Project kick-off: guided pneumatic cylinder, 25 mm bore, 50 mm stroke

Machine builders buy this kind of unit from us to push, lift, clamp or stop work without building a slide of their own. We need this size in the range, about 1,500 a year. It is a middle-priced product: cost matters, but a unit that stops a customer's line costs us more.

**Duty**
- Double acting, on filtered air at 6 bar, at most 10 bar.
- 205 N of working push at 6 bar over the full 50 mm.
- Carries 15 kg in any attitude at 0.5 m/s; runs empty at up to 1.5 m/s.
- Stops itself at both ends without outside dampers. The fitter sets this by hand on the machine.
- With 150 N down on the tool face at full stroke, the face sinks no more than 0.25 mm. It turns no more than 0.1° either way about the stroke.
- -10 to 60 °C, indoors, with some dust.

**Room**
- Retracted, with fittings but without cables: 170 mm long, 140 mm wide, 50 mm high.
- No more than 2.2 kg.

**Must fit**
- Machine plates: four screws on 40 x 35 mm, M5 from above or M6 from below, with 9 mm centring sleeves. Side mounting: four M5 on 40 x 36 mm, with 7 mm sleeves.
- Tools: four M6 on 30 x 26 mm with 9 mm sleeves, centred 22 mm above the mounting face.
- G1/8 ports, 6 mm tube, and a choice of port face.
- Size 8 T-slot switches. One is supplied, reporting the retracted position to a 24 V input.

The customer's emergency stop vents the supply.

We have CNC mills and lathes, grinding, sheet-metal work, presses and an assembly room. Outside suppliers cover castings, forgings, profiles, mouldings, rubber, heat treatment, plating and catalogue parts.

The designer's answer:

**What the load asks of the guides**

A 25 mm bore has 491 mm². At 6 bar it pushes 295 N, so 205 N of work uses 70% of it. With a 10 mm piston rod the pull is 412 mm² x 0.6 = 247 N. Lifting 15 kg and a slide of about 0.9 kg takes 156 N, or 63%. Force is not the hard part. The hard parts are the 150 N hanging on the extended tool face, and stopping 15 kg.

The piston rod can't carry the side load. A 10 mm rod held by its piston and a front bush would sink about 0.28 mm in bending alone, and it would still turn. So I need guides. Rods stacked under the cylinder need 25 mm of bore, 20 mm of bush and three 3 mm walls, which is 54 mm against 50 allowed. I put one rod on each side, with all three axes 19 mm above the mounting face in one body 44 mm high.

The mounting pattern sets the rod pitch. From the middle outward I count 12.5 mm of bore radius, 2.25 of wall, a 5.5 mm screw hole, 3.75 of wall and 10 of bush radius. That makes 34 mm, so the rods stand 68 mm apart.

I take plain bushes, as ball bushings cost more and bear end knocks on points. Each rod has two, 20 mm long, with centres 50 mm apart. At full travel the tool face is 90 mm ahead of the front bush's centre. The front pair therefore carries 150 x 140/50 = 420 N and the rear pair 270 N. On one front bush that is 210/(16 x 20) = 0.66 MPa.

A 15.92 mm rod bends 0.045 mm at the tool face, and its 0.08 mm of play adds 0.04 + 0.08 x 80/70 = 0.13, so the face sinks 0.18 mm. A 12 mm rod would bend 0.14 and miss the limit with the same play.

The rods are 152 mm long and stand 17 mm out behind the rear cap when retracted. Cut flush, they would keep only 5 mm in the rear bushes at full travel. At their present length the tails still pass right through.

**Three rods that must not fight**

The body is aluminium and the yoke steel. At 60 °C their pitches differ by 68 x 12e-6 x 40 = 0.033 mm. Each bush seat and clamp bore may lie anywhere in a 0.02 mm zone, which adds up to 0.04 mm to the pitch. Together that is 0.073 of the 0.08 mm of play, so little is left. A clamp bore may also lean 0.02 mm in the yoke's 12, which moves its rod 0.02 x 83.5/12 = 0.14 mm at the rear bush when retracted. That is more than the play, so the yoke needs a closer squareness tolerance. An aluminium yoke would remove the mismatch and save about 0.2 kg. I keep C45 for its clamp jaws and for tool threads that customers use again and again.

The piston rod must not become a third guide. Its bush has 0.12 mm of play, and its end can shift in the yoke until its screw is tightened, after both clamps.

**Stopping 15 kg**

The moving 15.9 kg carries 2.0 J at 0.5 m/s. Rubber alone would have to take that plus the push. I trap air instead. A 12 mm spear on each side of the piston enters a floating seal and shuts the main exhaust over the last 14 mm or so. At the front the trapped air acts on 378 mm². At 6 bar it must absorb 2.0 + 295 x 0.0138 = 6.1 J, an average of about 12 bar. I estimate a peak of 22 bar for the worst case, downward at 10 bar, so the piston and cushion seals are bought for 25.

The air escapes past a needle that opens 0.2 mm² a turn over five turns, which lets the fitter set either end. A 1.5 mm ring of 90 Shore nitrile on each piston face takes what is left. The estimate is up to 0.45 J and about 3 kN, still to be tested.

The piston is 22 mm long over its buffers. It is two turned 6061 halves clamped on the rod, with lip seals, an acetal guide band and a ring magnet between steel pole plates. With spigots of 5.5 and 12 mm and 50.5 mm of travel, the body comes to 90 mm. The front spigot is the longer because the cap behind it also holds the rod's bush and seal.

**How the pieces are made**

The body's section holds the switch slots, the hollows and undersized holes for the three bores, so it suits an extrusion. The yearly need is about 140 m, enough for a die of our own. Milling it from solid would cut every slot and could not reach the hollows. Die casting needs a dear tool and risks pores at 25 bar. The bores are then machined, the piston bore honed, and the body hard anodised. The thinnest wall round the piston bore is 1.8 mm, below the O-ring recesses, which sees 2.5 x 13.7/1.8 = 19 MPa.

The caps are milled from 6061, with straight drillings, two of which are closed by balls. Each has a top and a side G1/8 port joined inside, and a plug shuts the unused one. The yoke is milled from steel flat. The guide rods are hardened 420 stainless, ground. The piston rod is 303, turned and ground. Spears, needles and needle sleeves are turned. The buffers are die cut from sheet and the pole plates laser cut.

I buy the seals, bushes, magnet, screws, throttles and reed switch. The front guide bushes are sintered bronze, 20 mm outside. The rear ones are thin, PTFE-lined and 18 mm outside, so they pass through the front seats to their own shoulders.

**Air, cable, assembly**

Air enters by one-way throttles for 6 mm tube. The switch lies below the body's top edge, and its cable leaves rearward through a channel in the cap. No cable moves.

Bushes and dowels go into the body first. The piston is built on its rod and pushed in, and the caps follow with their needles, seals and balls. Then comes the yoke, with both guide rods only nipped in it. Its clamps are tightened with the slide retracted, and the piston rod's screw after them. Throttles and switch come last. Each cap is held by four M4 screws; the front one comes off after the yoke. The needle sleeves unscrew, and the thread locker gives way to a key.

**Check against the brief**

- 10 bar: the body's wall is lightly stressed, 19 MPa at 25 bar against about 70 in fatigue; tightness to be tested. The front throttle holds back (491 x 1.0 + 156)/412 = 1.57 MPa as 15 kg goes down, 57% more than a 10 bar one is rated for, so I buy both for 16. That leaves 2% for the surge as the load starts down, as it does in the 16 bar rod seal. The surge must be measured, and both rated above it.
- Push: 295 N before friction. With the 150 N side load at full stretch, bush friction of 0.1 takes 69 N and leaves 226 less seal drag; to be tested.
- Stroke: met, 50.5 mm built.
- 15 kg at 0.5 m/s in any attitude, with hand setting: to be tested, with the cushion pressures.
- Emergency stop: missed with a hanging load, as told below.
- 1.5 m/s empty: to be tested.
- Sink: 0.18 mm calculated against 0.25, with bushes at nominal bore; to be measured.
- Turning: 0.04/34 gives 0.07° with bushes at nominal bore, against 0.1; to be measured. The limit allows 0.119 mm of play, so the bores' spread after pressing must be worked out.
- Temperature: the guides keep only about 0.007 mm of freedom at 60 °C, with bushes at nominal bore and clamp bores square; to be tested hot, and at -10 °C for seal drag.
- Size: met with the throttles on the side ports, 152 long, 123 wide and 44 high against 170, 140 and 50. On the top ports they would reach 72 mm high and miss the 50. Nothing for 6 mm tube fits in the 6 mm above the body, so I ask the buyer: may the 50 hold for the side ports only?
- Mass: estimated at 1.7 to 1.9 kg, under 2.2; to be weighed.
- Mounting: met below, M5 or M6 on 40 x 35 mm with 9 mm seats. The side has its four M5 on 40 x 36, but two 7 mm seats at mid-height between them; I ask the buyer whether that place suits.
- Tools, ports and switch: met, with four M6 and 9 mm seats on 30 x 26 mm, 22 mm up, two G1/8 ports a cap, 6 mm tube, size 8 slots and a 5 to 230 V switch for the 24 V input.
- Cost: not costed.

Some weak spots remain. The rear rod holes have no wipers, because the tails leave the cap on each stroke, so dust can enter there. A cover on the rear cap's M4 holes must keep it out; it isn't in the model yet, and has 18 mm of length to fit in. The yoke closes to 2 mm from the front cap with full force, and the machine's guard must keep fingers out. That guard may be open while a fitter sets the cushions, so our instructions must allow the needles to be turned only with the load propped and both chambers vented, and a stroke only with the guard shut. After an emergency stop the chambers are empty, and neither throttle nor cushion can brake. The push would then put 295 x 0.0367 = 10.8 J into the load before the cushion begins. The customer must restore air through a soft-start valve, and our instructions must say so. A hanging load also drops when the supply is vented. Each port needs a piloted non-return valve that traps the air and holds the load; its width, pressure rating, leakage and release must be worked out.

The model below still has no holding valves. They hold up its release, and so do the rear cover, the yoke's squareness and the buyer's answers on the top ports and side seats.

design.py (build123d, millimetres) builds the pieces and their assembly, and ends with product, the parts list, where each made piece names the folder of its shop programs. Its other words: bodies: what moves as one, the first standing still; joins: how the copies of a body hold; joints: a tree, each at 0 in the pose drawn; holds_by: the pair that keeps a setting, or hand, or load; stops: copies that meet at the end of a range; cables: drawn only; order: each copy with the way it comes from, and how far; show: about six seconds of the product at work; stands: false if it is held, hung or bolted down; mounted: what a wall, door or bench holds; yearly: how many are made in a year; spec: the ratings, loads, sizes and flows of such a product; drives: what moves each axis; tools: tool points with their payload; tolerances: datums, sizes and fits that matter, by piece. Part 1 of 2:

FILE: design.py
"""Guided pneumatic cylinder: 25 mm bore, 50 mm stroke, air cushions, magnetic piston, plain guides."""

import math

from build123d import *


# The axis. X runs along the stroke from the body's rear end; Z is up from the mounting face.
BORE = 25
STROKE = 50
TRAVEL = STROKE + 0.5  # so that the tolerances never leave less than the full stroke
AXIS_Z = 19  # piston and both guide rods
GUIDE_Y = 34
WORKING_BAR = 6
HIGHEST_BAR = 10
CUSHION_BAR = 25  # what the trapped air may reach, and its seals bear

# Threads: major diameter, pitch, tap drill, countersink
M4 = (4, 0.7, 3.3, 4.6)
M4_FINE = (4, 0.5, 3.5, 4.4)
M5 = (5, 0.8, 4.2, 5.8)
M6 = (6, 1, 5.1, 7)
M6_CLOSE = (*M6[:3], 6.4)  # leaves the piston rod a broad end face
M8_FINE = (8, 0.5, 7.5, 8.2)
G18 = (9.73, 0.907, 8.8, 10.4)  # ISO 228 G1/8
DRILL_POINT = 118
LEAD = 0.3  # lead-in of seats and counterbores

# Body
BODY_L, BODY_W, BODY_H, BODY_R = 90, 95, 44, 1
PROFILE_R = 0.4  # radius of the channel's top edges; the slots' inner corners have half of it
CHANNEL_W, RIB_TOP = 15, 41.5
SLOT_Y, SLOT_MOUTH, SLOT_W, SLOT_LIP, SLOT_DEPTH = 4.4, 5.2, 6.4, 1, 5.8  # T-slot for size 8 switches
RELIEF_W, RELIEF_H, RELIEF_R = 16, 3.5, 3.2  # channel in the underside
CHAMBERS = [(41, 36, 8, 11), (25.8, 35.5, 4.4, 12), (36.8, 4.8, 16.4, 4.6), (-25.5, 31, 5.5, 4.6)]  # y, z, width, height of the profile's hollows
CHAMBER_R = 1.5
RECESS_D, RECESS_L = 27.4, 2  # for the spigot's O-ring
BORE_LEAD, BORE_LEAD_ANGLE = 0.5, 30  # lets the seals in
GUIDE_BORE_D, GUIDE_RELIEF_D = 16.5, 18.5  # behind the rear bush, and the grease room that this bush passes freely
MOUNT_FRONT, MOUNT_PITCH, MOUNT_Y = 10.5, 40, 17.5
MOUNT_XS = (BODY_L - MOUNT_FRONT - MOUNT_PITCH, BODY_L - MOUNT_FRONT)
MOUNT_SINK_D, MOUNT_SINK_L = 9, 5.7  # for ISO 4762 M5
MOUNT_HOLE_D, MOUNT_HOLE_L, MOUNT_THREAD_L = 5.5, 27, 14  # clearance from the top, M6 from below
SEAT_D, SEAT_L = 9, 2.1  # H7, for 9 mm centring sleeves
SIDE_PITCH = 36
SIDE_THREAD_L, SIDE_DRILL_L = 10, 12.5
SIDE_ZS = ((BODY_H - SIDE_PITCH) / 2, (BODY_H + SIDE_PITCH) / 2)
SIDE_SEAT_D, SIDE_SEAT_L = 7, 1.6  # for 7 mm centring sleeves; finish-milled, as they are too shallow to ream H7
CAP_THREAD_L, CAP_DRILL_L = 11, 13.5
STOP_THREAD_L, STOP_DRILL_L = 8, 10.5  # takes an add-on stroke stop
DOWEL_AT, DOWEL_D, DOWEL_L, DOWEL_IN = (-38, 5.5), 3, 8, 5  # clocks each cap
DOWEL_PRESS, DOWEL_DRILL_D, DOWEL_DRILL_L = 0.02, 2.8, 6

# End caps. Depths count outward from the face that lies on the body.
CAP_T, CAP_W, CAP_H = 15.5, 94, 43
CAP_TOP = (BODY_H + CAP_H) / 2
CAP_CHANNEL_W, CAP_CHANNEL_Z = 17, 35.5  # lets switches and their cables out
NOTCH_Y, NOTCH_W, NOTCH_Z = -28.5, 10, 33.5
STOP_AT = (NOTCH_Y, (NOTCH_Z + CAP_TOP) / 2)
OPEN_SCREW = (-41, 33.5)  # its head lies in a slot that opens to the side
SUNK_SCREWS = [(32, 38.5), (-24, 6), (24, 6)]
CAP_SCREWS = [OPEN_SCREW, *SUNK_SCREWS]
CAP_SCREW_L, CAP_HOLE_D, CAP_SINK_D, CAP_SINK_L = 20, 4.5, 8, 4.6
DOWEL_HOLE_D, DOWEL_HOLE_L = 3.1, 4
GUIDE_HOLE_D = 17  # open at the rear, where the rods' tails go in and out
ADD_ON_HOLES = [(side * 20, AXIS_Z - side * 6) for side in (-1, 1)]  # M4 in the rear face, for an add-on cover
ADD_ON_THREAD_L, ADD_ON_DRILL_L = 5, 6.2
SPIGOT_D, SPIGOT_LEAD = 24.95, 0.5
REAR_SPIGOT, FRONT_SPIGOT = 5.5, 12
POCKET_D, POCKET_L = 14, 18.5  # takes the cushion spear
CUSHION_LIP, CUSHION_GROOVE_D, CUSHION_GROOVE_W = 1.2, 17, 3.4
BYPASS_D, BYPASS_R, BYPASS_ANGLE = 2.2, 10.5, 26  # from the cylinder to the needle
BYPASS_AT = (-BYPASS_R * math.cos(math.radians(BYPASS_ANGLE)), AXIS_Z + BYPASS_R * math.sin(math.radians(BYPASS_ANGLE)))
BYPASS_DEPTH = 4.8
VENT_W, VENT_L = 2, 0.5  # lets air past the buffer while it lies on the spigot
NEEDLE_DEPTH, NEEDLE_Y = 5.5, -14
HEAD_SEAT_D, HEAD_SEAT_LEAD = 9, 0.1  # takes the sleeve's head
SLEEVE_TAP_L, SLEEVE_DRILL_L = 11.3, 12.1
NEEDLE_BORE_D, NEEDLE_FLOOR_Z, NEEDLE_SEAT_D, NEEDLE_SEAT_L = 7, 22.4, 2.5, 23.5  # bore and seat H7
NEEDLE_ROOM_D, NEEDLE_ROOM_H = 8.5, 2.3  # undercut that the bypass opens into
CROSS_MOUTH_D, CROSS_MOUTH_L = 4.6, 6  # the ball passes it freely
CROSS_D, CROSS_L = 4, 40  # on into the pocket: the near one under the needle, the far one under the top port
BALL_D, BALL_Y, BALL_SEAT_D, BALL_SEAT_L = 4.5, 22.5, 4.4, 25.5  # closes each drilling, in a reamed seat with a shoulder
PORT_DEPTH, TOP_PORT_Y, SIDE_PORT_Z = 7.3, 19.7, 34
TOP_THREAD_L, TOP_DRILL_L = 9.5, 12
SIDE_PORT_THREAD_L, SIDE_PORT_DRILL_L = 8, 9.5
DROP_D, DROP_Y = 4, 18.5  # from the top port's floor down to the far cross drilling
AIRWAY_D, AIRWAY_Z, AIRWAY_L = 4.5, 32.3, 28.5  # from the side port's floor straight over the guide rod to the top port
ROD_BUSH_OD, ROD_BUSH_L = 12, 4
ROD_BUSH_BORE = 10.08  # D11 as sold: 0.12 of play leaves the side load to the guides
ROD_HOLE_D = 10.6
ROD_GROOVE_D, ROD_GROOVE_W, ROD_LIP_D, ROD_LIP = 15, 3.2, 12.5, 1
ROD_BUSH_DEPTH = CAP_T - ROD_LIP - ROD_GROOVE_W  # cold and heat slacken the bush's press, so it lies shut in between a shoulder and the rod seal
WIPER_OD, WIPER_L, WIPER_PRESS = 22, 3, 0.1  # its steel case is pressed in

# Yoke
YOKE_GAP, YOKE_T, YOKE_W, YOKE_H, YOKE_CHAMFER = 2, 12, 93, 42, 0.8
YOKE_X = BODY_L + CAP_T + YOKE_GAP  # the gap closes with the full force: the machine's guard keeps fingers out
YOKE_TOP = (BODY_H + YOKE_H) / 2
YOKE_THREAD_L, YOKE_DRILL_L = 10, 12.5
CLAMP_Z = 8
CLAMP_SINK_D, CLAMP_SINK_L, CLAMP_SCREW_L = 10, 6.2, 16
CLAMP_HOLE_D, CLAMP_THREAD_L, CLAMP_DRILL_L, SLIT_W = 5.3, 23.5, 25.5, 1.5
KEY_W, KEY_H, KEY_R, KEY_L = 8.2, 13, 2.6, 2.4  # holds the piston rod by its flats
YOKE_HOLE_D, YOKE_SINK_D, YOKE_SINK_L, YOKE_SCREW_L = 6.6, 11, 6.5, 16
TOOL_PITCH_Y, TOOL_PITCH_Z = 30, 26
TOOL_HOLES = [(a * TOOL_PITCH_Y / 2, (BODY_H + b * TOOL_PITCH_Z) / 2) for a in (-1, 1) for b in (-1, 1)]

# Guides
GUIDE_D, GUIDE_L, GUIDE_CHAMFER = 16, 152, 1
RUNNING_PLAY = 0.04  # off the piston rod
GUIDE_PLAY = 0.08
CLAMP_PLAY, CLAMP_DRAW = 0.02, 0.02  # each clamp draws its rod this far toward the middle as it shuts
CLAMP_BORE_D = GUIDE_D - GUIDE_PLAY + CLAMP_PLAY  # H7; close, so that the yoke's jaw bends little
CLAMP_Y = GUIDE_Y + CLAMP_DRAW  # so that the clamped rods stand at the bushes' pitch
GUIDE_POSITION = 0.02  # zone for the axis of each bush seat and clamp bore
BUSH_OD, FRONT_BUSH_OD, BUSH_L, REAR_BUSH_X = 18, 20, 20, 20
BUSH_PRESS = 0.05  # the bushes are sold this much over their H7 seat

# Piston
PISTON_L = BODY_L - TRAVEL - REAR_SPIGOT - FRONT_SPIGOT  # over its buffers
PISTON_X = REAR_SPIGOT + PISTON_L / 2
PISTON_D, PISTON_FLANGE = 24.4, 1.3
BUFFER_OD, BUFFER_ID, BUFFER_T = 21, 10, 1.5  # 90 Shore A; takes the knock that the cushion leaves; the spear's foot keeps it on
PISTON_GROOVE_D, PISTON_GROOVE_W = 19, 3.4
BAND_SEAT_D, BAND_SEAT_L = 21, 1
HUB_D, HUB_L = 9.8, 2.65
GLAND_D = 8  # the two hubs' 45 degree chamfers close to one groove round the O-ring
BAND_OD, BAND_ID, BAND_L = 24.8, 21.1, 7  # still runs free at 80 C
MAGNET_OD, MAGNET_ID, MAGNET_T, POLE_T = 20, 10, 3, 1
SPEAR_D, SPEAR_L, SPEAR_TIP_D, SPEAR_TAPER, SPEAR_FLOOR = 12, 16.5, 11.2, 1.5, 2
NUT_KEY, NUT_KEY_L, NUT_PILOT_D, NUT_PILOT_L = 6, 4, 6.2, 5.5

# Piston rod
ROD_D, ROD_FLATS, ROD_CHAMFER = 10, 8, 0.5
NOSE_D, NOSE_L, NOSE_EDGE, NOSE_ANGLE = 9.2, 2.6, 0.2, 25  # the flats lie on a nose that passes inside the seal's lip; a cone then opens the lip
NOSE_CONE_L = (ROD_D - RUNNING_PLAY - NOSE_D) / 2 / math.tan(math.radians(NOSE_ANGLE))
ROD_X = REAR_SPIGOT + PISTON_L + SPEAR_FLOOR  # its shoulder
ROD_L = YOKE_X + KEY_L - ROD_X
SHANK_D, SHANK_PLAY, SHANK_L, SHANK_THREAD_L = 6, 0.03, 33, 11
ROD_THREAD_L, ROD_DRILL_L = 15, 18
CENTRE_D = 2.5

# Cushion needle and its sleeve
SLEEVE_RIM_D, SLEEVE_MOUTH_D = 8.85, 8
SLEEVE_L, SLEEVE_HEAD_L, SLEEVE_NECK_D, SLEEVE_NECK_L = 10.5, 5.7, 7.3, 1.1  # screwed in by its serration until its head seats
WELL_D, WELL_L, SERRATION_D, SERRATION_L, SERRATIONS = 6.8, 4.7, 7.4, 4.3, 24
NEEDLE_L, NEEDLE_STEM_D = 17.6, 3.2
PIN_TIP_D, PIN_ROOT_D, PIN_L = 2.2, 2.46, 2.5  # meters 0.2 mm2 a turn over five turns; the 45 degree cone behind it shuts
SHUT_CONE_L = (NEEDLE_STEM_D - PIN_ROOT_D) / 2
COLLAR_D, COLLAR_FROM, COLLAR_L, COLLAR_LAND = 6.9, 4.7, 5.4, 1  # keeps the needle from blowing out
NEEDLE_GROOVE_D, NEEDLE_GROOVE_W, NEEDLE_NECK_L = 4.6, 2, 1.1
NEEDLE_KEY, NEEDLE_KEY_L, NEEDLE_PILOT_D, NEEDLE_PILOT_L = 2, 2, 2.05, 2.8
NEEDLE_SHUT_Z = NEEDLE_FLOOR_Z - PIN_L - (NEEDLE_SEAT_D - PIN_ROOT_D) / 2
NEEDLE_TRAVEL = CAP_TOP - SLEEVE_L - (NEEDLE_SHUT_Z + COLLAR_FROM + COLLAR_L)
NEEDLE_OPEN = 1  # two turns and 0.55 mm2, as it is set for the payload at 6 bar

# Bought seals
PISTON_SEAL_L, ROD_SEAL_L, CUSHION_SEAL_L = 3, 3, 3
LIP_PRESS, CUSHION_PRESS = 0.2, 0.35  # each lip stands this far into what it seals on
CUSHION_FLOAT, CUSHION_NOTCHES, CUSHION_NOTCH_W, CUSHION_NOTCH_H = 0.35, 6, 3, 0.6
CAP_CORD, NEEDLE_RING_D, NEEDLE_CORD, HUB_CORD = 1.5, 4.5, 1.5, 1

# Port plug and throttle valve
PLUG_L, PLUG_KEY, PLUG_KEY_L = 8, 5, 4
VALVE_THREAD_L, VALVE_HEX, VALVE_HEX_H, VALVE_STEM_D, VALVE_BORE = 6, 13, 5, 8, 4.2
VALVE_SEAL_T = 1  # its captive sealing ring
VALVE_D, VALVE_H, VALVE_AXIS_H = 13, 18, 12
VALVE_NECK_D, VALVE_RIB_T, VALVE_RIB_W = 7.5, 1.6, 10.8
BARREL_FROM, BARREL_WIDEST, BARREL_TO, BARREL_D0, BARREL_D = 9.5, 17, 19.3, 11.2, 12.8
VALVE_RING_D, VALVE_RING_L = 12.4, 2
RELEASE_D, RELEASE_L, VALVE_REACH, TUBE_D = 11.5, 2.5, 24.5, 6
THROTTLE_D, THROTTLE_L, THROTTLE_NUT, THROTTLE_NUT_H, VALVE_HEAD_D, VALVE_HEAD_H = 4, 13, 7, 2.2, 9.5, 1.2
THROTTLE_TIPS = (28.5, 26.5)  # height of each needle's end over the port

# Switch
SWITCH_X, SWITCH_L, SWITCH_W, SWITCH_H = -7, 31.5, 4.8, 5.5
SWITCH_FOOT_W = 6.1
SWITCH_SCREW_AT, SWITCH_SCREW_D = 17, 3
CABLE_D, CABLE_Z = 2.8, 38.8

CAP_FACES = ((0, -1), (BODY_L, 1))  # each cap's inner face, and its way outward
BOTTOM = (Align.CENTER, Align.CENTER, Align.MIN)


def point_length(d):
    return d / 2 / math.tan(math.radians(DRILL_POINT / 2))


def lead_length(wide, narrow):
    """How long the lead-in from a wider bore to a narrower one is."""
    return (wide - narrow) / 2 / math.tan(math.radians(BORE_LEAD_ANGLE))


def on(origin, outward):
    """A place on a face, for a hole or a round part."""
    return Plane(origin, z_dir=outward).location


def half_section(*corners):
    """The half section of a round shape about Z, from its (diameter, z) corners."""
    with BuildSketch(Plane.XZ) as section:
        with BuildLine():
            Polyline([(d / 2, z) for d, z in corners], close=True)
        make_face()
    return section.sketch


def round_cutter(*corners):
    with BuildPart() as cutter:
        revolve(half_section(*corners), Axis.Z)
    return cutter.part


def drilled(d, depth):
    return round_cutter((0, 0), (d, 0), (d, -depth), (0, -depth - point_length(d)))


def seat(d, depth, lead=LEAD):
    """A flat-bottomed bore with a lead-in."""
    return round_cutter((0, 0), (d + 2 * lead, 0), (d, -lead), (d, -depth), (0, -depth))


def tapped(thread, length, depth):
    d, _, core, mouth = thread
    return round_cutter((0, 0), (mouth, 0), (d, (d - mouth) / 2), (d, -length), (core, -length), (core, -depth), (0, -depth - point_length(core)))


def body_profile(bore=BORE, guide_bore=GUIDE_BORE_D):
    """The extrusion's section, in (y, z)."""
    with BuildSketch() as profile:
        with Locations((0, BODY_H / 2)):
            RectangleRounded(BODY_W, BODY_H, BODY_R)
        with Locations((0, BODY_H)):
            Rectangle(CHANNEL_W, 2 * (BODY_H - RIB_TOP), mode=Mode.SUBTRACT)
        fillet(profile.vertices().filter_by(lambda v: abs(v.X) < CHANNEL_W and v.Y > BODY_H - PROFILE_R), PROFILE_R)
        with Locations((-SLOT_Y, RIB_TOP), (SLOT_Y, RIB_TOP)):
            Rectangle(SLOT_MOUTH, 4 * SLOT_LIP, mode=Mode.SUBTRACT)
            with Locations((0, -(SLOT_LIP + SLOT_DEPTH) / 2)):
                RectangleRounded(SLOT_W, SLOT_DEPTH - SLOT_LIP, PROFILE_R / 2, mode=Mode.SUBTRACT)
        RectangleRounded(RELIEF_W, 2 * RELIEF_H, RELIEF_R, mode=Mode.SUBTRACT)
        with Locations((0, AXIS_Z)):
            Circle(bore / 2, mode=Mode.SUBTRACT)
        with Locations((-GUIDE_Y, AXIS_Z), (GUIDE_Y, AXIS_Z)):
            Circle(guide_bore / 2, mode=Mode.SUBTRACT)
        for y, z, width, height in CHAMBERS:
            with Locations((y, z)):
                RectangleRounded(width, height, CHAMBER_R, mode=Mode.SUBTRACT)
    return profile.sketch


def make_body():
    lead_l, relief_l = lead_length(BORE + 2 * BORE_LEAD, BORE), BODY_L - REAR_BUSH_X - BUSH_L
    with BuildPart() as body:
        extrude(Plane.YZ * body_profile(), BODY_L, dir=(1, 0, 0))
        for x, way in CAP_FACES:
            out = (way, 0, 0)
            with Locations(on((x, 0, AXIS_Z), out)):
                add(seat(RECESS_D, RECESS_L), mode=Mode.SUBTRACT)
                add(round_cutter((0, -RECESS_L), (BORE + 2 * BORE_LEAD, -RECESS_L), (BORE, -RECESS_L - lead_l), (0, -RECESS_L - lead_l)), mode=Mode.SUBTRACT)
            with Locations(*[on((x, y, z), out) for y, z in CAP_SCREWS]):
                add(tapped(M4, CAP_THREAD_L, CAP_DRILL_L), mode=Mode.SUBTRACT)
            with Locations(on((x, *STOP_AT), out)):
                add(tapped(M5, STOP_THREAD_L, STOP_DRILL_L), mode=Mode.SUBTRACT)
            with Locations(on((x, *DOWEL_AT), out)):
                add(drilled(DOWEL_DRILL_D, DOWEL_DRILL_L), mode=Mode.SUBTRACT)
                add(seat(DOWEL_D - DOWEL_PRESS, DOWEL_IN), mode=Mode.SUBTRACT)
        # A stepped bore for each rod: either bush has its own seat, lead-in and shoulder
        with Locations(*[on((BODY_L, y, AXIS_Z), (1, 0, 0)) for y in (-GUIDE_Y, GUIDE_Y)]):
            add(seat(FRONT_BUSH_OD, BUSH_L, 2 * LEAD), mode=Mode.SUBTRACT)
            add(round_cutter((0, 0), (GUIDE_RELIEF_D, 0), (GUIDE_RELIEF_D, -relief_l), (BUSH_OD, -relief_l - lead_length(GUIDE_RELIEF_D, BUSH_OD)),
                             (BUSH_OD, -relief_l - BUSH_L), (0, -relief_l - BUSH_L)), mode=Mode.SUBTRACT)
        # Mounting holes: counterbored from the top, tapped from below
        mounts = [(x, y) for x in MOUNT_XS for y in (-MOUNT_Y, MOUNT_Y)]
        with Locations(*[(x, y, BODY_H) for x, y in mounts]):
            add(seat(MOUNT_SINK_D, MOUNT_SINK_L, LEAD / 2), mode=Mode.SUBTRACT)
            add(drilled(MOUNT_HOLE_D, MOUNT_HOLE_L), mode=Mode.SUBTRACT)
            Hole(M6[2] / 2)
        with Locations(*[on((x, y, 0), (0, 0, -1)) for x, y in mounts]):
            add(seat(SEAT_D, SEAT_L), mode=Mode.SUBTRACT)
            Hole(M6[0] / 2, MOUNT_THREAD_L)
        # Mounting holes in the near side
        with Locations(*[on((x, -BODY_W / 2, z), (0, -1, 0)) for x in MOUNT_XS for z in SIDE_ZS]):
            add(tapped(M5, SIDE_THREAD_L, SIDE_DRILL_L), mode=Mode.SUBTRACT)
        with Locations(*[on((x, -BODY_W / 2, BODY_H / 2), (0, -1, 0)) for x in MOUNT_XS]):
            add(seat(SIDE_SEAT_D, SIDE_SEAT_L, LEAD / 2), mode=Mode.SUBTRACT)
    return body.part


def port(length, depth):
    """G1/8, with a flat floor on which the next drill starts."""
    d, _, core, mouth = G18
    return round_cutter((0, 0), (mouth, 0), (d, (d - mouth) / 2), (d, -length), (core, -length), (core, -depth), (0, -depth))


def needle_bore():
    """From the top: the head's seat, the sleeve's thread, the O-ring's lead-in and bore, and the room over the needle's seat."""
    d, _, core, mouth = M8_FINE
    floor = NEEDLE_FLOOR_Z - CAP_TOP
    return round_cutter((0, 0), (HEAD_SEAT_D + 2 * HEAD_SEAT_LEAD, 0), (HEAD_SEAT_D, -HEAD_SEAT_LEAD), (HEAD_SEAT_D, -SLEEVE_HEAD_L), (mouth, -SLEEVE_HEAD_L), (d, (d - mouth) / 2 - SLEEVE_HEAD_L),
                        (d, -SLEEVE_TAP_L), (core, -SLEEVE_TAP_L), (core, -SLEEVE_DRILL_L), (NEEDLE_BORE_D, -SLEEVE_DRILL_L - lead_length(core, NEEDLE_BORE_D)),
                        (NEEDLE_BORE_D, floor + NEEDLE_ROOM_H), (NEEDLE_ROOM_D, floor + NEEDLE_ROOM_H), (NEEDLE_ROOM_D, floor), (NEEDLE_SEAT_D, floor), (NEEDLE_SEAT_D, -NEEDLE_SEAT_L), (0, -NEEDLE_SEAT_L))


def end_cap(way, spigot):
    """What both caps share. The inner face is x = 0, and the cap lies to that way of it."""
    out, groove = (way, 0, 0), spigot - CUSHION_LIP
    with BuildPart() as cap:
        with BuildSketch(Plane.YZ):
            with Locations((0, BODY_H / 2)):
                RectangleRounded(CAP_W, CAP_H, BODY_R)
            with Locations((0, CAP_TOP)):
                Rectangle(CAP_CHANNEL_W, 2 * (CAP_TOP - CAP_CHANNEL_Z), mode=Mode.SUBTRACT)
            with Locations((NOTCH_Y, CAP_TOP)):
                Rectangle(NOTCH_W, 2 * (CAP_TOP - NOTCH_Z), mode=Mode.SUBTRACT)
            RectangleRounded(RELIEF_W, 2 * RELIEF_H, RELIEF_R, mode=Mode.SUBTRACT)
            with Locations((-GUIDE_Y, AXIS_Z), (GUIDE_Y, AXIS_Z)):
                Circle(GUIDE_HOLE_D / 2, mode=Mode.SUBTRACT)
            with Locations(*CAP_SCREWS):
                Circle(CAP_HOLE_D / 2, mode=Mode.SUBTRACT)
        extrude(amount=way * CAP_T)
        chamfer(cap.edges().filter_by(Axis.X).filter_by(lambda e: e.center().Z > CAP_TOP - LEAD and abs(e.center().Y) < CAP_W / 2 - 2 * BODY_R), LEAD)
        # Spigot, with the cushion pocket and its seal's groove
        with Locations(on((0, 0, AXIS_Z), (-way, 0, 0))):
            add(round_cutter((0, 0), (SPIGOT_D, 0), (SPIGOT_D, spigot - SPIGOT_LEAD), (SPIGOT_D - 2 * SPIGOT_LEAD, spigot), (0, spigot)))
            add(round_cutter((0, spigot), (POCKET_D + 2 * LEAD, spigot), (POCKET_D, spigot - LEAD), (POCKET_D, groove), (CUSHION_GROOVE_D, groove),
                             (CUSHION_GROOVE_D, groove - CUSHION_GROOVE_W), (POCKET_D, groove - CUSHION_GROOVE_W), (POCKET_D, spigot - POCKET_L), (0, spigot - POCKET_L)), mode=Mode.SUBTRACT)
        with BuildSketch(Plane.YZ.offset(-way * spigot)):
            SlotCenterPoint((BYPASS_AT[0] / 2, (AXIS_Z + BYPASS_AT[1]) / 2), BYPASS_AT, VENT_W)
        extrude(amount=way * VENT_L, mode=Mode.SUBTRACT)
        # Screw heads and dowel
        with Locations(*[on((way * CAP_T, y, z), out) for y, z in SUNK_SCREWS]):
            Hole(CAP_SINK_D / 2, CAP_SINK_L)
        with BuildSketch(Plane.YZ.offset(way * CAP_T)):
            SlotCenterPoint((-CAP_W / 2, OPEN_SCREW[1]), OPEN_SCREW, CAP_SINK_D)
        extrude(amount=-way * CAP_SINK_L, mode=Mode.SUBTRACT)
        with Locations(on((0, *DOWEL_AT), (-way, 0, 0))):
            add(drilled(DOWEL_HOLE_D, DOWEL_HOLE_L), mode=Mode.SUBTRACT)
            add(seat(DOWEL_HOLE_D, DOWEL_HOLE_L), mode=Mode.SUBTRACT)
        # The cushion's air goes through the bypass, past the needle, and along the cross drilling to the pocket
        with Locations(on((-way * spigot, *BYPASS_AT), (-way, 0, 0))):
            add(drilled(BYPASS_D, spigot + BYPASS_DEPTH), mode=Mode.SUBTRACT)
        with Locations((way * NEEDLE_DEPTH, NEEDLE_Y, CAP_TOP)):
            add(needle_bore(), mode=Mode.SUBTRACT)
        with Locations(*[on((way * NEEDLE_DEPTH, side * CAP_W / 2, AXIS_Z), (0, side, 0)) for side in (-1, 1)]):
            add(drilled(CROSS_MOUTH_D, CROSS_MOUTH_L), mode=Mode.SUBTRACT)
            add(drilled(BALL_SEAT_D, BALL_SEAT_L), mode=Mode.SUBTRACT)
            add(drilled(CROSS_D, CROSS_L), mode=Mode.SUBTRACT)
        # Two G1/8 ports, joined to each other and by the far cross drilling to the pocket
        with Locations((way * PORT_DEPTH, TOP_PORT_Y, CAP_TOP)):
            add(port(TOP_THREAD_L, TOP_DRILL_L), mode=Mode.SUBTRACT)
        with Locations((way * NEEDLE_DEPTH, DROP_Y, CAP_TOP)):
            add(drilled(DROP_D, CAP_TOP - AXIS_Z), mode=Mode.SUBTRACT)
        with Locations(on((way * PORT_DEPTH, CAP_W / 2, SIDE_PORT_Z), (0, 1, 0))):
            add(port(SIDE_PORT_THREAD_L, SIDE_PORT_DRILL_L), mode=Mode.SUBTRACT)
        with Locations(on((way * PORT_DEPTH, CAP_W / 2, AIRWAY_Z), (0, 1, 0))):
            add(drilled(AIRWAY_D, AIRWAY_L), mode=Mode.SUBTRACT)
    return cap.part


def make_rear_cap():
    with BuildPart() as cap:
        add(end_cap(-1, REAR_SPIGOT))
        with Locations(*[on((-CAP_T, y, z), (-1, 0, 0)) for y, z in ADD_ON_HOLES]):
            add(tapped(M4, ADD_ON_THREAD_L, ADD_ON_DRILL_L), mode=Mode.SUBTRACT)
    return cap.part


def make_front_cap():
    floor, shoulder, lip = POCKET_L - FRONT_SPIGOT, ROD_BUSH_DEPTH - ROD_BUSH_L, CAP_T - ROD_LIP
    with BuildPart() as cap:
        add(end_cap(1, FRONT_SPIGOT))
        # The piston rod's way: shoulder, bush seat, seal groove, and a retaining lip that the bush passes freely
        with Locations(on((0, 0, AXIS_Z), (1, 0, 0))):
            add(round_cutter((0, floor), (ROD_HOLE_D, floor), (ROD_HOLE_D, shoulder), (ROD_BUSH_OD, shoulder), (ROD_BUSH_OD, ROD_BUSH_DEPTH - LEAD), (ROD_BUSH_OD + 2 * LEAD, ROD_BUSH_DEPTH),
                             (ROD_GROOVE_D, ROD_BUSH_DEPTH), (ROD_GROOVE_D, lip), (ROD_LIP_D, lip), (ROD_LIP_D, CAP_T), (0, CAP_T)), mode=Mode.SUBTRACT)
        with Locations(*[on((CAP_T, y, AXIS_Z), (1, 0, 0)) for y in (-GUIDE_Y, GUIDE_Y)]):
            add(seat(WIPER_OD, WIPER_L), mode=Mode.SUBTRACT)
    return cap.part


def make_yoke():
    """Its rear face is x = 0."""
    with BuildPart() as yoke:
        with BuildSketch(Plane.YZ) as outline:
            with Locations((0, BODY_H / 2)):
                Rectangle(YOKE_W, YOKE_H)
            chamfer(outline.vertices(), YOKE_CHAMFER)
        extrude(amount=YOKE_T)
        chamfer(yoke.edges().group_by(Axis.X)[0] + yoke.edges().group_by(Axis.X)[-1], YOKE_CHAMFER)
        # A slit clamp for each guide rod, drawn shut from the yoke's end
        for side in (-1, 1):
            with Locations(on((0, side * CLAMP_Y, AXIS_Z), (-1, 0, 0))):
                add(seat(CLAMP_BORE_D, YOKE_T), mode=Mode.SUBTRACT)
            with Locations(on((YOKE_T / 2, side * YOKE_W / 2, CLAMP_Z), (0, side, 0))):
                add(tapped(M5, CLAMP_THREAD_L, CLAMP_DRILL_L), mode=Mode.SUBTRACT)
                Hole(CLAMP_HOLE_D / 2, YOKE_W / 2 - GUIDE_Y)
                Hole(CLAMP_SINK_D / 2, CLAMP_SINK_L)
            with Locations((YOKE_T / 2, side * GUIDE_Y, 0)):
                Box(YOKE_T, SLIT_W, AXIS_Z, align=BOTTOM, mode=Mode.SUBTRACT)
            with Locations((YOKE_T / 2, side * GUIDE_Y, YOKE_TOP)):
                add(tapped(M6, YOKE_THREAD_L, YOKE_DRILL_L), mode=Mode.SUBTRACT)
        # The piston rod's seat and screw
        with BuildSketch(Plane.YZ):
            with Locations((0, AXIS_Z)):
                RectangleRounded(KEY_W, KEY_H, KEY_R)
        extrude(amount=KEY_L, mode=Mode.SUBTRACT)
        chamfer(yoke.faces().sort_by(Axis.X)[0].inner_wires().sort_by_distance((0, 0, AXIS_Z))[0].edges(), LEAD)
        with Locations(on((YOKE_T, 0, AXIS_Z), (1, 0, 0))):
            CounterBoreHole(YOKE_HOLE_D / 2, YOKE_SINK_D / 2, YOKE_SINK_L)
        # The tool's pattern: M6 with seats for 9 mm centring sleeves
        with Locations(*[on((YOKE_T, y, z), (1, 0, 0)) for y, z in TOOL_HOLES]):
            Hole(M6[0] / 2)
            add(seat(SEAT_D, SEAT_L), mode=Mode.SUBTRACT)
    return yoke.part


def make_guide_rod():
    with BuildPart() as rod:
        Cylinder((GUIDE_D - GUIDE_PLAY) / 2, GUIDE_L, align=BOTTOM)
        chamfer(rod.edges().filter_by(GeomType.CIRCLE), GUIDE_CHAMFER)
    return rod.part


def make_piston_rod():
    """Its shoulder is z = 0; the piston's shank points to -z."""
    d, shank, thread_from = ROD_D - RUNNING_PLAY, SHANK_D - SHANK_PLAY, SHANK_THREAD_L - SHANK_L
    centre_l = CENTRE_D / 2 / math.tan(math.radians(30))
    with BuildPart() as rod:
        revolve(half_section((0, centre_l - SHANK_L), (CENTRE_D, -SHANK_L), (M6[0] - 2 * ROD_CHAMFER, -SHANK_L), (M6[0], ROD_CHAMFER - SHANK_L), (M6[0], thread_from), (shank, thread_from),
                             (shank, 0), (d - 2 * LEAD, 0), (d, LEAD), (d, ROD_L - NOSE_L - NOSE_CONE_L), (NOSE_D, ROD_L - NOSE_L),
                             (NOSE_D, ROD_L - NOSE_EDGE), (NOSE_D - 2 * NOSE_EDGE, ROD_L), (0, ROD_L)), Axis.Z)
        with Locations((0, 0, ROD_L)):
            add(tapped(M6_CLOSE, ROD_THREAD_L, ROD_DRILL_L), mode=Mode.SUBTRACT)
        with Locations(*[(0, side * (ROD_FLATS + ROD_D) / 2, ROD_L - NOSE_L) for side in (-1, 1)]):
            Box(ROD_D, ROD_D, NOSE_L, align=BOTTOM, mode=Mode.SUBTRACT)
    return rod.part


def make_piston_half():
    """The hub's end, which meets the other half, is z = 0."""
    top = PISTON_L / 2
    face = top - BUFFER_T
    groove_to = face - PISTON_FLANGE
    with BuildPart() as half:
        revolve(half_section((GLAND_D, 0), (HUB_D - LEAD, 0), (HUB_D, LEAD / 2), (HUB_D, HUB_L), (BAND_SEAT_D - 2 * LEAD, HUB_L), (BAND_SEAT_D, HUB_L + LEAD),
                             (BAND_SEAT_D, HUB_L + BAND_SEAT_L), (PISTON_D, HUB_L + BAND_SEAT_L), (PISTON_D, groove_to - PISTON_GROOVE_W),
                             (PISTON_GROOVE_D, groove_to - PISTON_GROOVE_W), (PISTON_GROOVE_D, groove_to), (PISTON_D, groove_to),
                             (PISTON_D, face - LEAD), (PISTON_D - 2 * LEAD, face), (BUFFER_ID, face), (BUFFER_ID, top - LEAD), (BUFFER_ID - 2 * LEAD, top),
                             (SHANK_D + 2 * LEAD, top), (SHANK_D, top - LEAD), (SHANK_D, (GLAND_D - SHANK_D) / 2)), Axis.Z)
    return half.part


def make_buffer():
    with BuildPart() as buffer:
        with BuildSketch():
            Circle(BUFFER_OD / 2)
            Circle(BUFFER_ID / 2, mode=Mode.SUBTRACT)
        extrude(amount=BUFFER_T)
    return buffer.part


def make_front_spear():
    """A cup over the rod's shoulder; its floor lies on the piston at z = 0."""
    with BuildPart() as spear:
        revolve(half_section((SHANK_D + 2 * LEAD, 0), (SPEAR_D, 0), (SPEAR_D, SPEAR_L - SPEAR_TAPER), (SPEAR_TIP_D, SPEAR_L), (ROD_D + LEAD, SPEAR_L), (ROD_D, SPEAR_L - LEAD / 2),
                             (ROD_D, SPEAR_FLOOR), (SHANK_D + 2 * LEAD, SPEAR_FLOOR)), Axis.Z)
    return spear.part


def make_spear_nut():
    """The rear spear, which also clamps the piston at z = 0."""
    with BuildPart() as nut:
        revolve(half_section((M6[3], 0), (SPEAR_D, 0), (SPEAR_D, SPEAR_L - SPEAR_TAPER), (SPEAR_TIP_D, SPEAR_L), (NUT_PILOT_D, SPEAR_L), (NUT_PILOT_D, SPEAR_L - NUT_PILOT_L),
                             (M6[0], SPEAR_L - NUT_PILOT_L), (M6[0], (M6[3] - M6[0]) / 2)), Axis.Z)
        with BuildSketch(Plane.XY.offset(SPEAR_L)):
            RegularPolygon(NUT_KEY / 2, 6, major_radius=False)
        extrude(amount=-NUT_KEY_L, mode=Mode.SUBTRACT)
    return nut.part


def make_pole_plate():
    with BuildPart() as plate:
        with BuildSketch():
            Circle(MAGNET_OD / 2)
            Circle(MAGNET_ID / 2, mode=Mode.SUBTRACT)
        extrude(amount=POLE_T)
    return plate.part


def make_guide_band():
    with BuildPart() as band:
        Cylinder(BAND_OD / 2, BAND_L, align=BOTTOM)
        chamfer(band.edges().filter_by(GeomType.CIRCLE), LEAD)
        Hole(BAND_ID / 2)
    return band.part


def make_cushion_needle():
    """Its tip is z = 0."""
    collar_to, groove = COLLAR_FROM + COLLAR_L, COLLAR_FROM + COLLAR_LAND
    with BuildPart() as needle:
        revolve(half_section((0, 0), (PIN_TIP_D, 0), (PIN_ROOT_D, PIN_L), (NEEDLE_STEM_D, PIN_L + SHUT_CONE_L), (NEEDLE_STEM_D, COLLAR_FROM), (COLLAR_D - 2 * LEAD, COLLAR_FROM), (COLLAR_D, COLLAR_FROM + LEAD),
                             (COLLAR_D, groove), (NEEDLE_GROOVE_D, groove), (NEEDLE_GROOVE_D, groove + NEEDLE_GROOVE_W), (COLLAR_D, groove + NEEDLE_GROOVE_W),
                             (COLLAR_D, collar_to), (NEEDLE_STEM_D, collar_to), (NEEDLE_STEM_D, collar_to + NEEDLE_NECK_L), (M4_FINE[0], collar_to + NEEDLE_NECK_L),
                             (M4_FINE[0], NEEDLE_L - LEAD), (M4_FINE[0] - 2 * LEAD, NEEDLE_L), (0, NEEDLE_L)), Axis.Z)
        with Locations((0, 0, NEEDLE_L)):
            add(drilled(NEEDLE_PILOT_D, NEEDLE_PILOT_L), mode=Mode.SUBTRACT)
        with BuildSketch(Plane.XY.offset(NEEDLE_L)):
            RegularPolygon(NEEDLE_KEY / 2, 6, major_radius=False)
        extrude(amount=-NEEDLE_KEY_L, mode=Mode.SUBTRACT)
    return needle.part


def serration():
    """The corners of the sleeve's serrated well."""
    return [(d / 2 * math.cos(math.pi * k / SERRATIONS), d / 2 * math.sin(math.pi * k / SERRATIONS)) for k, d in enumerate((SERRATION_D, WELL_D - LEAD / 3) * SERRATIONS)]


def make_needle_sleeve():
    """Its rim is z = 0."""
    d, neck_to = M8_FINE[0], SLEEVE_HEAD_L + SLEEVE_NECK_L
    with BuildPart() as sleeve:
        revolve(half_section((SLEEVE_MOUTH_D, 0), (SLEEVE_RIM_D, 0), (SLEEVE_RIM_D, -SLEEVE_HEAD_L), (SLEEVE_NECK_D, -SLEEVE_HEAD_L), (SLEEVE_NECK_D, -neck_to),
                             (d, -neck_to), (d, LEAD - SLEEVE_L), (d - 2 * LEAD, -SLEEVE_L),
                             (M4_FINE[3], -SLEEVE_L), (M4_FINE[0], (M4_FINE[3] - M4_FINE[0]) / 2 - SLEEVE_L), (M4_FINE[0], -WELL_L), (WELL_D, -WELL_L), (WELL_D, (WELL_D - SLEEVE_MOUTH_D) / 2)), Axis.Z)
        with BuildSketch():
            Polygon(*serration(), align=None)
        extrude(amount=-SERRATION_L, mode=Mode.SUBTRACT)
    return sleeve.part


# Bought parts

def socket_screw(d, length, head_d, key):
    """ISO 4762."""
    with BuildPart() as screw:
        revolve(half_section((0, -length), (0.8 * d, -length), (d, 0.1 * d - length), (d, 0), (head_d, 0), (head_d, 0.9 * d), (head_d - 0.2 * d, d), (0, d)), Axis.Z)
        with BuildSketch(Plane.XY.offset(d)):
            RegularPolygon(key / 2, 6, major_radius=False)
        extrude(amount=-0.55 * d, mode=Mode.SUBTRACT)
    return screw.part


def make_cap_screw():
    return socket_screw(M4[0], CAP_SCREW_L, 7, 3)


def make_clamp_screw():
    return socket_screw(M5[0], CLAMP_SCREW_L, 8.5, 4)


def make_yoke_screw():
    return socket_screw(M6[0], YOKE_SCREW_L, 10, 5)


def make_dowel():
    with BuildPart() as dowel:
        Cylinder(DOWEL_D / 2, DOWEL_L, align=BOTTOM)
        chamfer(dowel.edges().filter_by(GeomType.CIRCLE), LEAD)
    return dowel.part


def make_closing_ball():
    with BuildPart() as ball:
        Sphere(BALL_D / 2)
    return ball.part


def o_ring(bore, cord):
    with BuildPart() as ring:
        Torus((bore + cord) / 2, cord / 2)
    return ring.part


def make_cap_o_ring():
    return o_ring(BORE, CAP_CORD)


def make_needle_o_ring():
    return o_ring(NEEDLE_RING_D, NEEDLE_CORD)


def make_piston_o_ring():
    return o_ring(SHANK_D, HUB_CORD)


def plain_bush(bore, outside, length):
    with BuildPart() as bush:
        revolve(half_section((bore + 0.4, 0), (outside - 0.4, 0), (outside, 0.6), (outside, length - 0.6), (outside - 0.4, length), (bore + 0.4, length), (bore, length - 0.2), (bore, 0.2)), Axis.Z)
    return bush.part


def make_guide_bush():
    return plain_bush(GUIDE_D, BUSH_OD + BUSH_PRESS, BUSH_L)


def make_front_guide_bush():
    return plain_bush(GUIDE_D, FRONT_BUSH_OD + BUSH_PRESS, BUSH_L)


def make_rod_bush():
    return plain_bush(ROD_BUSH_BORE, ROD_BUSH_OD + BUSH_PRESS, ROD_BUSH_L)


def make_ring_magnet():
    with BuildPart() as magnet:
        Cylinder(MAGNET_OD / 2, MAGNET_T, align=BOTTOM)
        Hole(MAGNET_ID / 2)
        fillet(magnet.edges().filter_by(GeomType.CIRCLE), LEAD)
    return magnet.part


def lip_seal(inner, outer, length):
    """A U-cup with its heel on z = 0 and its lips toward +z."""
    mid, w = (inner + outer) / 2, outer - inner
    return half_section((inner + 0.05 * w, 0), (outer - 0.05 * w, 0), (outer - 0.05 * w, 0.4 * length), (outer + 2 * LIP_PRESS, 0.85 * length), (outer - 0.08 * w, length), (mid + 0.2 * w, length),
                        (mid, 0.45 * length), (mid - 0.2 * w, length), (inner + 0.08 * w, length), (inner - 2 * LIP_PRESS, 0.85 * length), (inner + 0.05 * w, 0.4 * length))


def make_piston_seal():
    with BuildPart() as seal:
        revolve(lip_seal(PISTON_GROOVE_D, BORE, PISTON_SEAL_L), Axis.Z)
    return seal.part


def make_rod_seal():
    """A U-cup with a wiper lip behind its heel."""
    with BuildPart() as seal:
        revolve(lip_seal(ROD_D, ROD_GROOVE_D, ROD_SEAL_L), Axis.Z)
        revolve(half_section((ROD_D + 0.6, 0), (ROD_LIP_D - 0.2, 0), (ROD_LIP_D - 0.2, -ROD_LIP), (ROD_D + 0.6, -ROD_LIP - 0.7), (ROD_D - LIP_PRESS, -ROD_LIP - 0.6)), Axis.Z)
    return seal.part


def make_cushion_seal():
    """A floating ring: it seals on z = 0, and lets air through its notches when it lifts."""
    outer = CUSHION_GROOVE_D - 2 * CUSHION_FLOAT
    with BuildPart() as seal:
        revolve(half_section((SPEAR_D + 0.6, 0), (outer, 0), (outer, CUSHION_SEAL_L), (SPEAR_D + 0.6, CUSHION_SEAL_L), (SPEAR_D - 2 * CUSHION_PRESS, 0.7 * CUSHION_SEAL_L)), Axis.Z)
        with Locations((0, 0, CUSHION_SEAL_L)):
            with PolarLocations(outer / 2, CUSHION_NOTCHES):
                Box(outer - SPEAR_D - 1, CUSHION_NOTCH_W, 2 * CUSHION_NOTCH_H, mode=Mode.SUBTRACT)
    return seal.part


def make_guide_wiper():
    with BuildPart() as wiper:
        revolve(half_section((GUIDE_HOLE_D + 0.5, 0), (WIPER_OD - 2 * LEAD, 0), (WIPER_OD + WIPER_PRESS, LEAD), (WIPER_OD + WIPER_PRESS, WIPER_L), (GUIDE_D + 3, WIPER_L), (GUIDE_D + 1, WIPER_L + 1),
                             (GUIDE_D - 2 * LIP_PRESS, WIPER_L + 0.9), (GUIDE_HOLE_D + 0.5, WIPER_L / 2)), Axis.Z)
    return wiper.part


def make_port_plug():
    """DIN 906 R1/8; its outer end is z = 0."""
    with BuildPart() as plug:
        Cylinder(G18[0] / 2, PLUG_L, align=(Align.CENTER, Align.CENTER, Align.MAX))
        chamfer(plug.edges().filter_by(GeomType.CIRCLE), 0.6 * G18[1])
        with BuildSketch():
            RegularPolygon(PLUG_KEY / 2, 6, major_radius=False)
        extrude(amount=-PLUG_KEY_L, mode=Mode.SUBTRACT)
    return plug.part


def make_throttle_bolt():
    """The throttle valve's hollow bolt. The port's face is z = 0; the tube comes from +x."""
    with BuildPart() as bolt:
        with BuildSketch(Plane.XY.offset(VALVE_SEAL_T)):
            RegularPolygon(VALVE_HEX / 2, 6, major_radius=False)
        extrude(amount=VALVE_HEX_H - VALVE_SEAL_T)
        revolve(half_section((0, -VALVE_THREAD_L), (G18[0] - 1, -VALVE_THREAD_L), (G18[0], 0.5 - VALVE_THREAD_L), (G18[0], VALVE_SEAL_T), (VALVE_STEM_D, VALVE_SEAL_T), (VALVE_STEM_D, VALVE_H),
                             (VALVE_HEAD_D, VALVE_H), (VALVE_HEAD_D, VALVE_H + VALVE_HEAD_H), (0, VALVE_H + VALVE_HEAD_H)), Axis.Z)
        with BuildSketch(Plane.XY.offset(VALVE_H + VALVE_HEAD_H)):  # the needle's lock nut
            RegularPolygon(THROTTLE_NUT / 2, 6, major_radius=False)
        extrude(amount=THROTTLE_NUT_H)
        Hole(THROTTLE_D / 2)
        with Locations(on((0, 0, VALVE_AXIS_H), (1, 0, 0))):
            Cylinder(VALVE_BORE / 2 - LEAD, VALVE_STEM_D, align=BOTTOM, mode=Mode.SUBTRACT)
    return bolt.part


def make_throttle_washer():
    """Hard polyamide; the bolt's hexagon presses it onto the port's face."""
    with BuildPart() as washer:
        Cylinder(VALVE_HEX / 2, VALVE_SEAL_T, align=BOTTOM)
        Hole(G18[0] / 2)
    return washer.part


def make_throttle_body():
    with BuildPart() as body:
        with Locations((0, 0, VALVE_HEX_H)):
            Cylinder(VALVE_D / 2, VALVE_H - VALVE_HEX_H, align=BOTTOM)
        chamfer(body.edges().filter_by(GeomType.CIRCLE), LEAD)
        with Locations(on((0, 0, VALVE_AXIS_H), (1, 0, 0))):
            add(round_cutter((0, 0), (VALVE_NECK_D, 0), (VALVE_NECK_D, BARREL_FROM), (BARREL_D0, BARREL_FROM), (BARREL_D, BARREL_WIDEST), (BARREL_D - LEAD, BARREL_TO), (0, BARREL_TO)))
            Box(VALVE_RIB_T, VALVE_RIB_W, BARREL_FROM, align=BOTTOM)
            Box(VALVE_RIB_W, VALVE_RIB_T, BARREL_FROM, align=BOTTOM)
            add(round_cutter((0, 0), (VALVE_BORE, 0), (VALVE_BORE, BARREL_FROM + 1), (TUBE_D, BARREL_FROM + 1), (TUBE_D, BARREL_TO - 3), (TUBE_D + 4, BARREL_TO - 3), (TUBE_D + 4, BARREL_TO), (0, BARREL_TO)), mode=Mode.SUBTRACT)
        Hole(VALVE_STEM_D / 2)
    return body.part


def make_throttle_ring():
    """Guides the release collar; z runs along the tube from the bolt's axis."""
    end = BARREL_TO + VALVE_RING_L
    with BuildPart() as ring:
        revolve(half_section((TUBE_D + 2, BARREL_TO - 3), (TUBE_D + 4, BARREL_TO - 3), (TUBE_D + 4, BARREL_TO), (VALVE_RING_D, BARREL_TO), (VALVE_RING_D, end - 0.6), (VALVE_RING_D - 1.2, end), (TUBE_D + 2, end)), Axis.Z)
    return ring.part


def make_throttle_collar():
    back = VALVE_REACH - RELEASE_L
    with BuildPart() as collar:
        revolve(half_section((TUBE_D, BARREL_TO - 2), (TUBE_D + 2, BARREL_TO - 2), (TUBE_D + 2, back), (RELEASE_D, back), (RELEASE_D, VALVE_REACH - LEAD), (RELEASE_D - 2 * LEAD, VALVE_REACH),
                             (TUBE_D + 1, VALVE_REACH), (TUBE_D, VALVE_REACH - 0.5)), Axis.Z)
    return collar.part


def make_throttle_needle():
    """Its slotted end is z = 0."""
    with BuildPart() as needle:
        revolve(half_section((0, 0), (THROTTLE_D - 2 * LEAD, 0), (THROTTLE_D, -LEAD), (THROTTLE_D, 2 - THROTTLE_L), (THROTTLE_D / 2, -THROTTLE_L), (0, -THROTTLE_L)), Axis.Z)
        Box(0.8, THROTTLE_D, 2.4, mode=Mode.SUBTRACT)
    return needle.part


def make_switch():
    """Its cable end is x = 0 and its top z = 0; the screw lifts its foot against the slot's lips."""
    with BuildPart() as switch:
        with BuildSketch(Plane.YZ) as section:
            Rectangle(SWITCH_W, SWITCH_H, align=(Align.CENTER, Align.MAX))
            fillet(section.vertices(), LEAD)
        extrude(amount=SWITCH_L)
        chamfer(switch.faces().sort_by(Axis.X)[-1].edges(), LEAD / 2)
        with Locations((SWITCH_SCREW_AT, 0, -SLOT_LIP)):
            Box(SWITCH_L / 2, SWITCH_FOOT_W, SWITCH_H / 2, align=(Align.CENTER, Align.CENTER, Align.MAX))
        with Locations((SWITCH_SCREW_AT, 0, 0)):
            CounterSinkHole(SWITCH_SCREW_D / 2, SWITCH_W / 2 - LEAD)
    return switch.part


def make_switch_screw():
    with BuildPart() as screw:
        Cylinder(SWITCH_SCREW_D / 2, SLOT_DEPTH - LEAD, align=BOTTOM)
        chamfer(screw.edges().filter_by(GeomType.CIRCLE), LEAD)
        with BuildSketch(Plane.XY.offset(SLOT_DEPTH - LEAD)):
            RegularPolygon(SWITCH_SCREW_D / 4, 6, major_radius=False)
        extrude(amount=-2, mode=Mode.SUBTRACT)
    return screw.part


def along_x(x, way=1, y=0, z=AXIS_Z):
    """A round part's place, with its own Z along that way of the stroke."""
    return Plane((x, y, z), x_dir=(0, 0, 1), z_dir=(way, 0, 0)).location


def valve_place(x, way):
    """On a cap's side port, with the tube's mouth toward the middle."""
    return Plane((x + way * PORT_DEPTH, CAP_W / 2, SIDE_PORT_Z), x_dir=(-way, 0, 0), z_dir=(0, 1, 0)).location

WAYS = (-1, 1)
STOP_FACES = ((REAR_SPIGOT, -1), (BODY_L - FRONT_SPIGOT, 1))
NEEDLE_XS = [x + way * NEEDLE_DEPTH for x, way in CAP_FACES]
NEEDLE_Z = NEEDLE_SHUT_Z + NEEDLE_OPEN
TOOL_X = YOKE_X + YOKE_T

if __name__ == "__main__":
    guide_rod, piston_half, pole_plate, needle, sleeve = make_guide_rod(), make_piston_half(), make_pole_plate(), make_cushion_needle(), make_needle_sleeve()
    guide_bush, front_bush, wiper, piston_seal, cushion_seal = make_guide_bush(), make_front_guide_bush(), make_guide_wiper(), make_piston_seal(), make_cushion_seal()
    cap_ring, needle_ring = make_cap_o_ring(), make_needle_o_ring()
    cap_screw, clamp_screw = make_cap_screw(), make_clamp_screw()
    buffer, valve_washer = make_buffer(), make_throttle_washer()
    dowel, ball, plug = make_dowel(), make_closing_ball(), make_port_plug()
    valve_bolt, valve_body, valve_ring, valve_collar, valve_needle = make_throttle_bolt(), make_throttle_body(), make_throttle_ring(), make_throttle_collar(), make_throttle_needle()
    tube_axis = on((0, 0, VALVE_AXIS_H), (1, 0, 0))
    seal_heel = PISTON_L / 2 - BUFFER_T - PISTON_FLANGE - PISTON_GROOVE_W
    assembly = Compound(children=[
        Location() * make_body(),  # Body-1
        Location() * make_rear_cap(),  # Rear cap-1
        Location((BODY_L, 0, 0)) * make_front_cap(),  # Front cap-1
        *[along_x(x + way * (CAP_T - CAP_SINK_L), way, y, z) * cap_screw for x, way in CAP_FACES for y, z in CAP_SCREWS],  # Cap screw
        *[along_x(x - way * DOWEL_IN, way, *DOWEL_AT) * dowel for x, way in CAP_FACES],  # Dowel
        *[along_x(x - way * RECESS_L / 2) * cap_ring for x, way in CAP_FACES],  # Cap O-ring
        *[along_x(REAR_BUSH_X, 1, side * GUIDE_Y) * guide_bush for side in WAYS],  # Guide bush
        *[along_x(BODY_L - BUSH_L, 1, side * GUIDE_Y) * front_bush for side in WAYS],  # Front guide bush
        *[along_x(BODY_L + CAP_T - WIPER_L, 1, side * GUIDE_Y) * wiper for side in WAYS],  # Guide wiper
        along_x(BODY_L + ROD_BUSH_DEPTH, -1) * make_rod_bush(),  # Rod bush-1
        along_x(BODY_L + CAP_T - ROD_LIP, -1) * make_rod_seal(),  # Rod seal-1
        *[along_x(x + way * (CUSHION_LIP + CUSHION_GROOVE_W), -way) * cushion_seal for x, way in STOP_FACES],  # Cushion seal
        *[Location((x, NEEDLE_Y, CAP_TOP)) * sleeve for x in NEEDLE_XS],  # Needle sleeve
        *[Location((x, NEEDLE_Y, NEEDLE_Z)) * needle for x in NEEDLE_XS],  # Cushion needle
        *[Location((x, NEEDLE_Y, NEEDLE_Z + COLLAR_FROM + COLLAR_LAND + NEEDLE_GROOVE_W / 2)) * needle_ring for x in NEEDLE_XS],  # Needle O-ring
        *[Location((x, side * BALL_Y, AXIS_Z)) * ball for side in WAYS for x in NEEDLE_XS],  # Closing ball
        *[Location((x + way * PORT_DEPTH, TOP_PORT_Y, CAP_TOP)) * plug for x, way in CAP_FACES],  # Port plug
        *[valve_place(*face) * valve_bolt for face in CAP_FACES],  # Throttle bolt
        *[valve_place(*face) * valve_washer for face in CAP_FACES],  # Throttle washer
        *[valve_place(*face) * valve_body for face in CAP_FACES],  # Throttle body
        *[valve_place(*face) * tube_axis * valve_ring for face in CAP_FACES],  # Throttle ring
        *[valve_place(*face) * tube_axis * valve_collar for face in CAP_FACES],  # Throttle collar
        *[valve_place(*face) * Location((0, 0, tip)) * valve_needle for face, tip in zip(CAP_FACES, THROTTLE_TIPS)],  # Throttle needle
        Location((SWITCH_X, SLOT_Y, RIB_TOP)) * make_switch(),  # Switch-1
        Location((SWITCH_X + SWITCH_SCREW_AT, SLOT_Y, RIB_TOP - SLOT_DEPTH)) * make_switch_screw(),  # Switch screw-1
        Location((YOKE_X, 0, 0)) * make_yoke(),  # Yoke-1
        *[along_x(TOOL_X, -1, side * GUIDE_Y) * guide_rod for side in WAYS],  # Guide rod
        *[on((YOKE_X + YOKE_T / 2, side * (YOKE_W / 2 - CLAMP_SINK_L), CLAMP_Z), (0, side, 0)) * clamp_screw for side in WAYS],  # Clamp screw
        along_x(TOOL_X - YOKE_SINK_L) * make_yoke_screw(),  # Yoke screw-1
        along_x(ROD_X) * make_piston_rod(),  # Piston rod-1
        along_x(PISTON_X + PISTON_L / 2) * make_front_spear(),  # Front spear-1
        along_x(PISTON_X - PISTON_L / 2, -1) * make_spear_nut(),  # Spear nut-1
        *[along_x(PISTON_X, way) * piston_half for way in WAYS],  # Piston half
        *[along_x(PISTON_X + way * PISTON_L / 2, -way) * buffer for way in WAYS],  # Buffer
        *[along_x(PISTON_X + way * seal_heel, way) * piston_seal for way in WAYS],  # Piston seal
        along_x(PISTON_X) * make_piston_o_ring(),  # Piston O-ring-1
        *[along_x(PISTON_X + way * MAGNET_T / 2, way) * pole_plate for way in WAYS],  # Pole plate
        along_x(PISTON_X - MAGNET_T / 2) * make_ring_magnet(),  # Ring magnet-1
        along_x(PISTON_X - BAND_L / 2) * make_guide_band(),  # Guide band-1
    ])

PISTON_AREA = math.pi * BORE ** 2 / 4
NEEDLE_RANGE = [-NEEDLE_OPEN / M4_FINE[1] * 360, (NEEDLE_TRAVEL - NEEDLE_OPEN) / M4_FINE[1] * 360]
THROTTLE = "one-way flow control valve G1/8 with captive sealing ring, exhaust throttling, 6 mm push-in tube, swivelling, 16 bar"
SWITCH = "reed proximity switch for size 8 T-slot, normally open, 2-wire, with LED, 5 to 230 V, 0.1 A, IP67"
FORWARD, BACKWARD, UP = [1, 0, 0], [-1, 0, 0], [0, 0, 1]


def thread(size, male, z0, z1):
    return {"male": male, "d": size[0], "pitch": size[1], "from": [0, 0, z0], "to": [0, 0, z1]}


def sleeve_thread(way):
    start, end = ([way * NEEDLE_DEPTH, NEEDLE_Y, CAP_TOP - depth] for depth in (SLEEVE_HEAD_L, SLEEVE_TAP_L))
    return {"male": False, "d": M8_FINE[0], "pitch": M8_FINE[1], "from": start, "to": end}


def guide_seats(x, y):
    """A bore for each guide rod, held to their pitch."""
    return [{"at": [x, side * y, AXIS_Z], "size": "H7", "position": GUIDE_POSITION} for side in WAYS]


def put(names, way, travel):
    return {"put": names.split(", "), "from": way, "travel": travel}


def piston_half_steps(n, way):
    return {"group": f"piston half {n}", "steps": [{"put": [f"Piston half-{n}"]}, put(f"Piston seal-{n}", [way, 0, 0], 10), put(f"Buffer-{n}", [way, 0, 0], 5)]}


def needle_steps(n):
    return {"group": f"needle cartridge {n}", "steps": [{"put": [f"Cushion needle-{n}"]}, put(f"Needle O-ring-{n}", [0, 0, -1], 12), put(f"Needle sleeve-{n}", UP, 12)]}


def cap_steps(name, n, way, *pressed):
    return [{"put": [name]}, *pressed, put(f"Closing ball-{n}", [0, -1, 0], 32), put(f"Closing ball-{n + 2}", [0, 1, 0], 32), put(f"@needle cartridge {n}", UP, 28),
            put(f"Cushion seal-{n}", [-way, 0, 0], 8), put(f"Cap O-ring-{n}", [-way, 0, 0], 16), put(f"Port plug-{n}", UP, 12)]


def air_flow(n, **states):
    """From a throttle's tube mouth to the cylinder's room at that cap."""
    (x, way), (face, _) = CAP_FACES[n], STOP_FACES[n]
    return {"of": "air", "bar": HIGHEST_BAR, "in": [x + way * (PORT_DEPTH - BARREL_TO), CAP_W / 2 + VALVE_AXIS_H, SIDE_PORT_Z], "out": [face - way * 2, 0, AXIS_Z + BYPASS_R], **states}


def throttle_step(n):
    return put(", ".join(f"Throttle {part}-{n}" for part in ("bolt", "washer", "body", "ring", "collar", "needle")), [0, 1, 0], 12)


product = {
    "name": "Guided pneumatic cylinder, 25 mm bore, 50 mm stroke",
    "yearly": 1500,
    "pieces": {
        "Body": {"folder": "body", "material": "aluminium 6063-T6", "finish": "anodised aluminium"},
        "Rear cap": {"folder": "rear_cap", "material": "aluminium 6061-T6", "finish": "anodised aluminium", "threads": [sleeve_thread(-1)]},
        "Front cap": {"folder": "front_cap", "material": "aluminium 6061-T6", "finish": "anodised aluminium", "threads": [sleeve_thread(1)]},
        "Yoke": {"folder": "yoke", "material": "steel C45", "finish": "zinc steel"},
        "Guide rod": {"folder": "guide_rod", "material": "stainless steel 420", "finish": "stainless steel"},
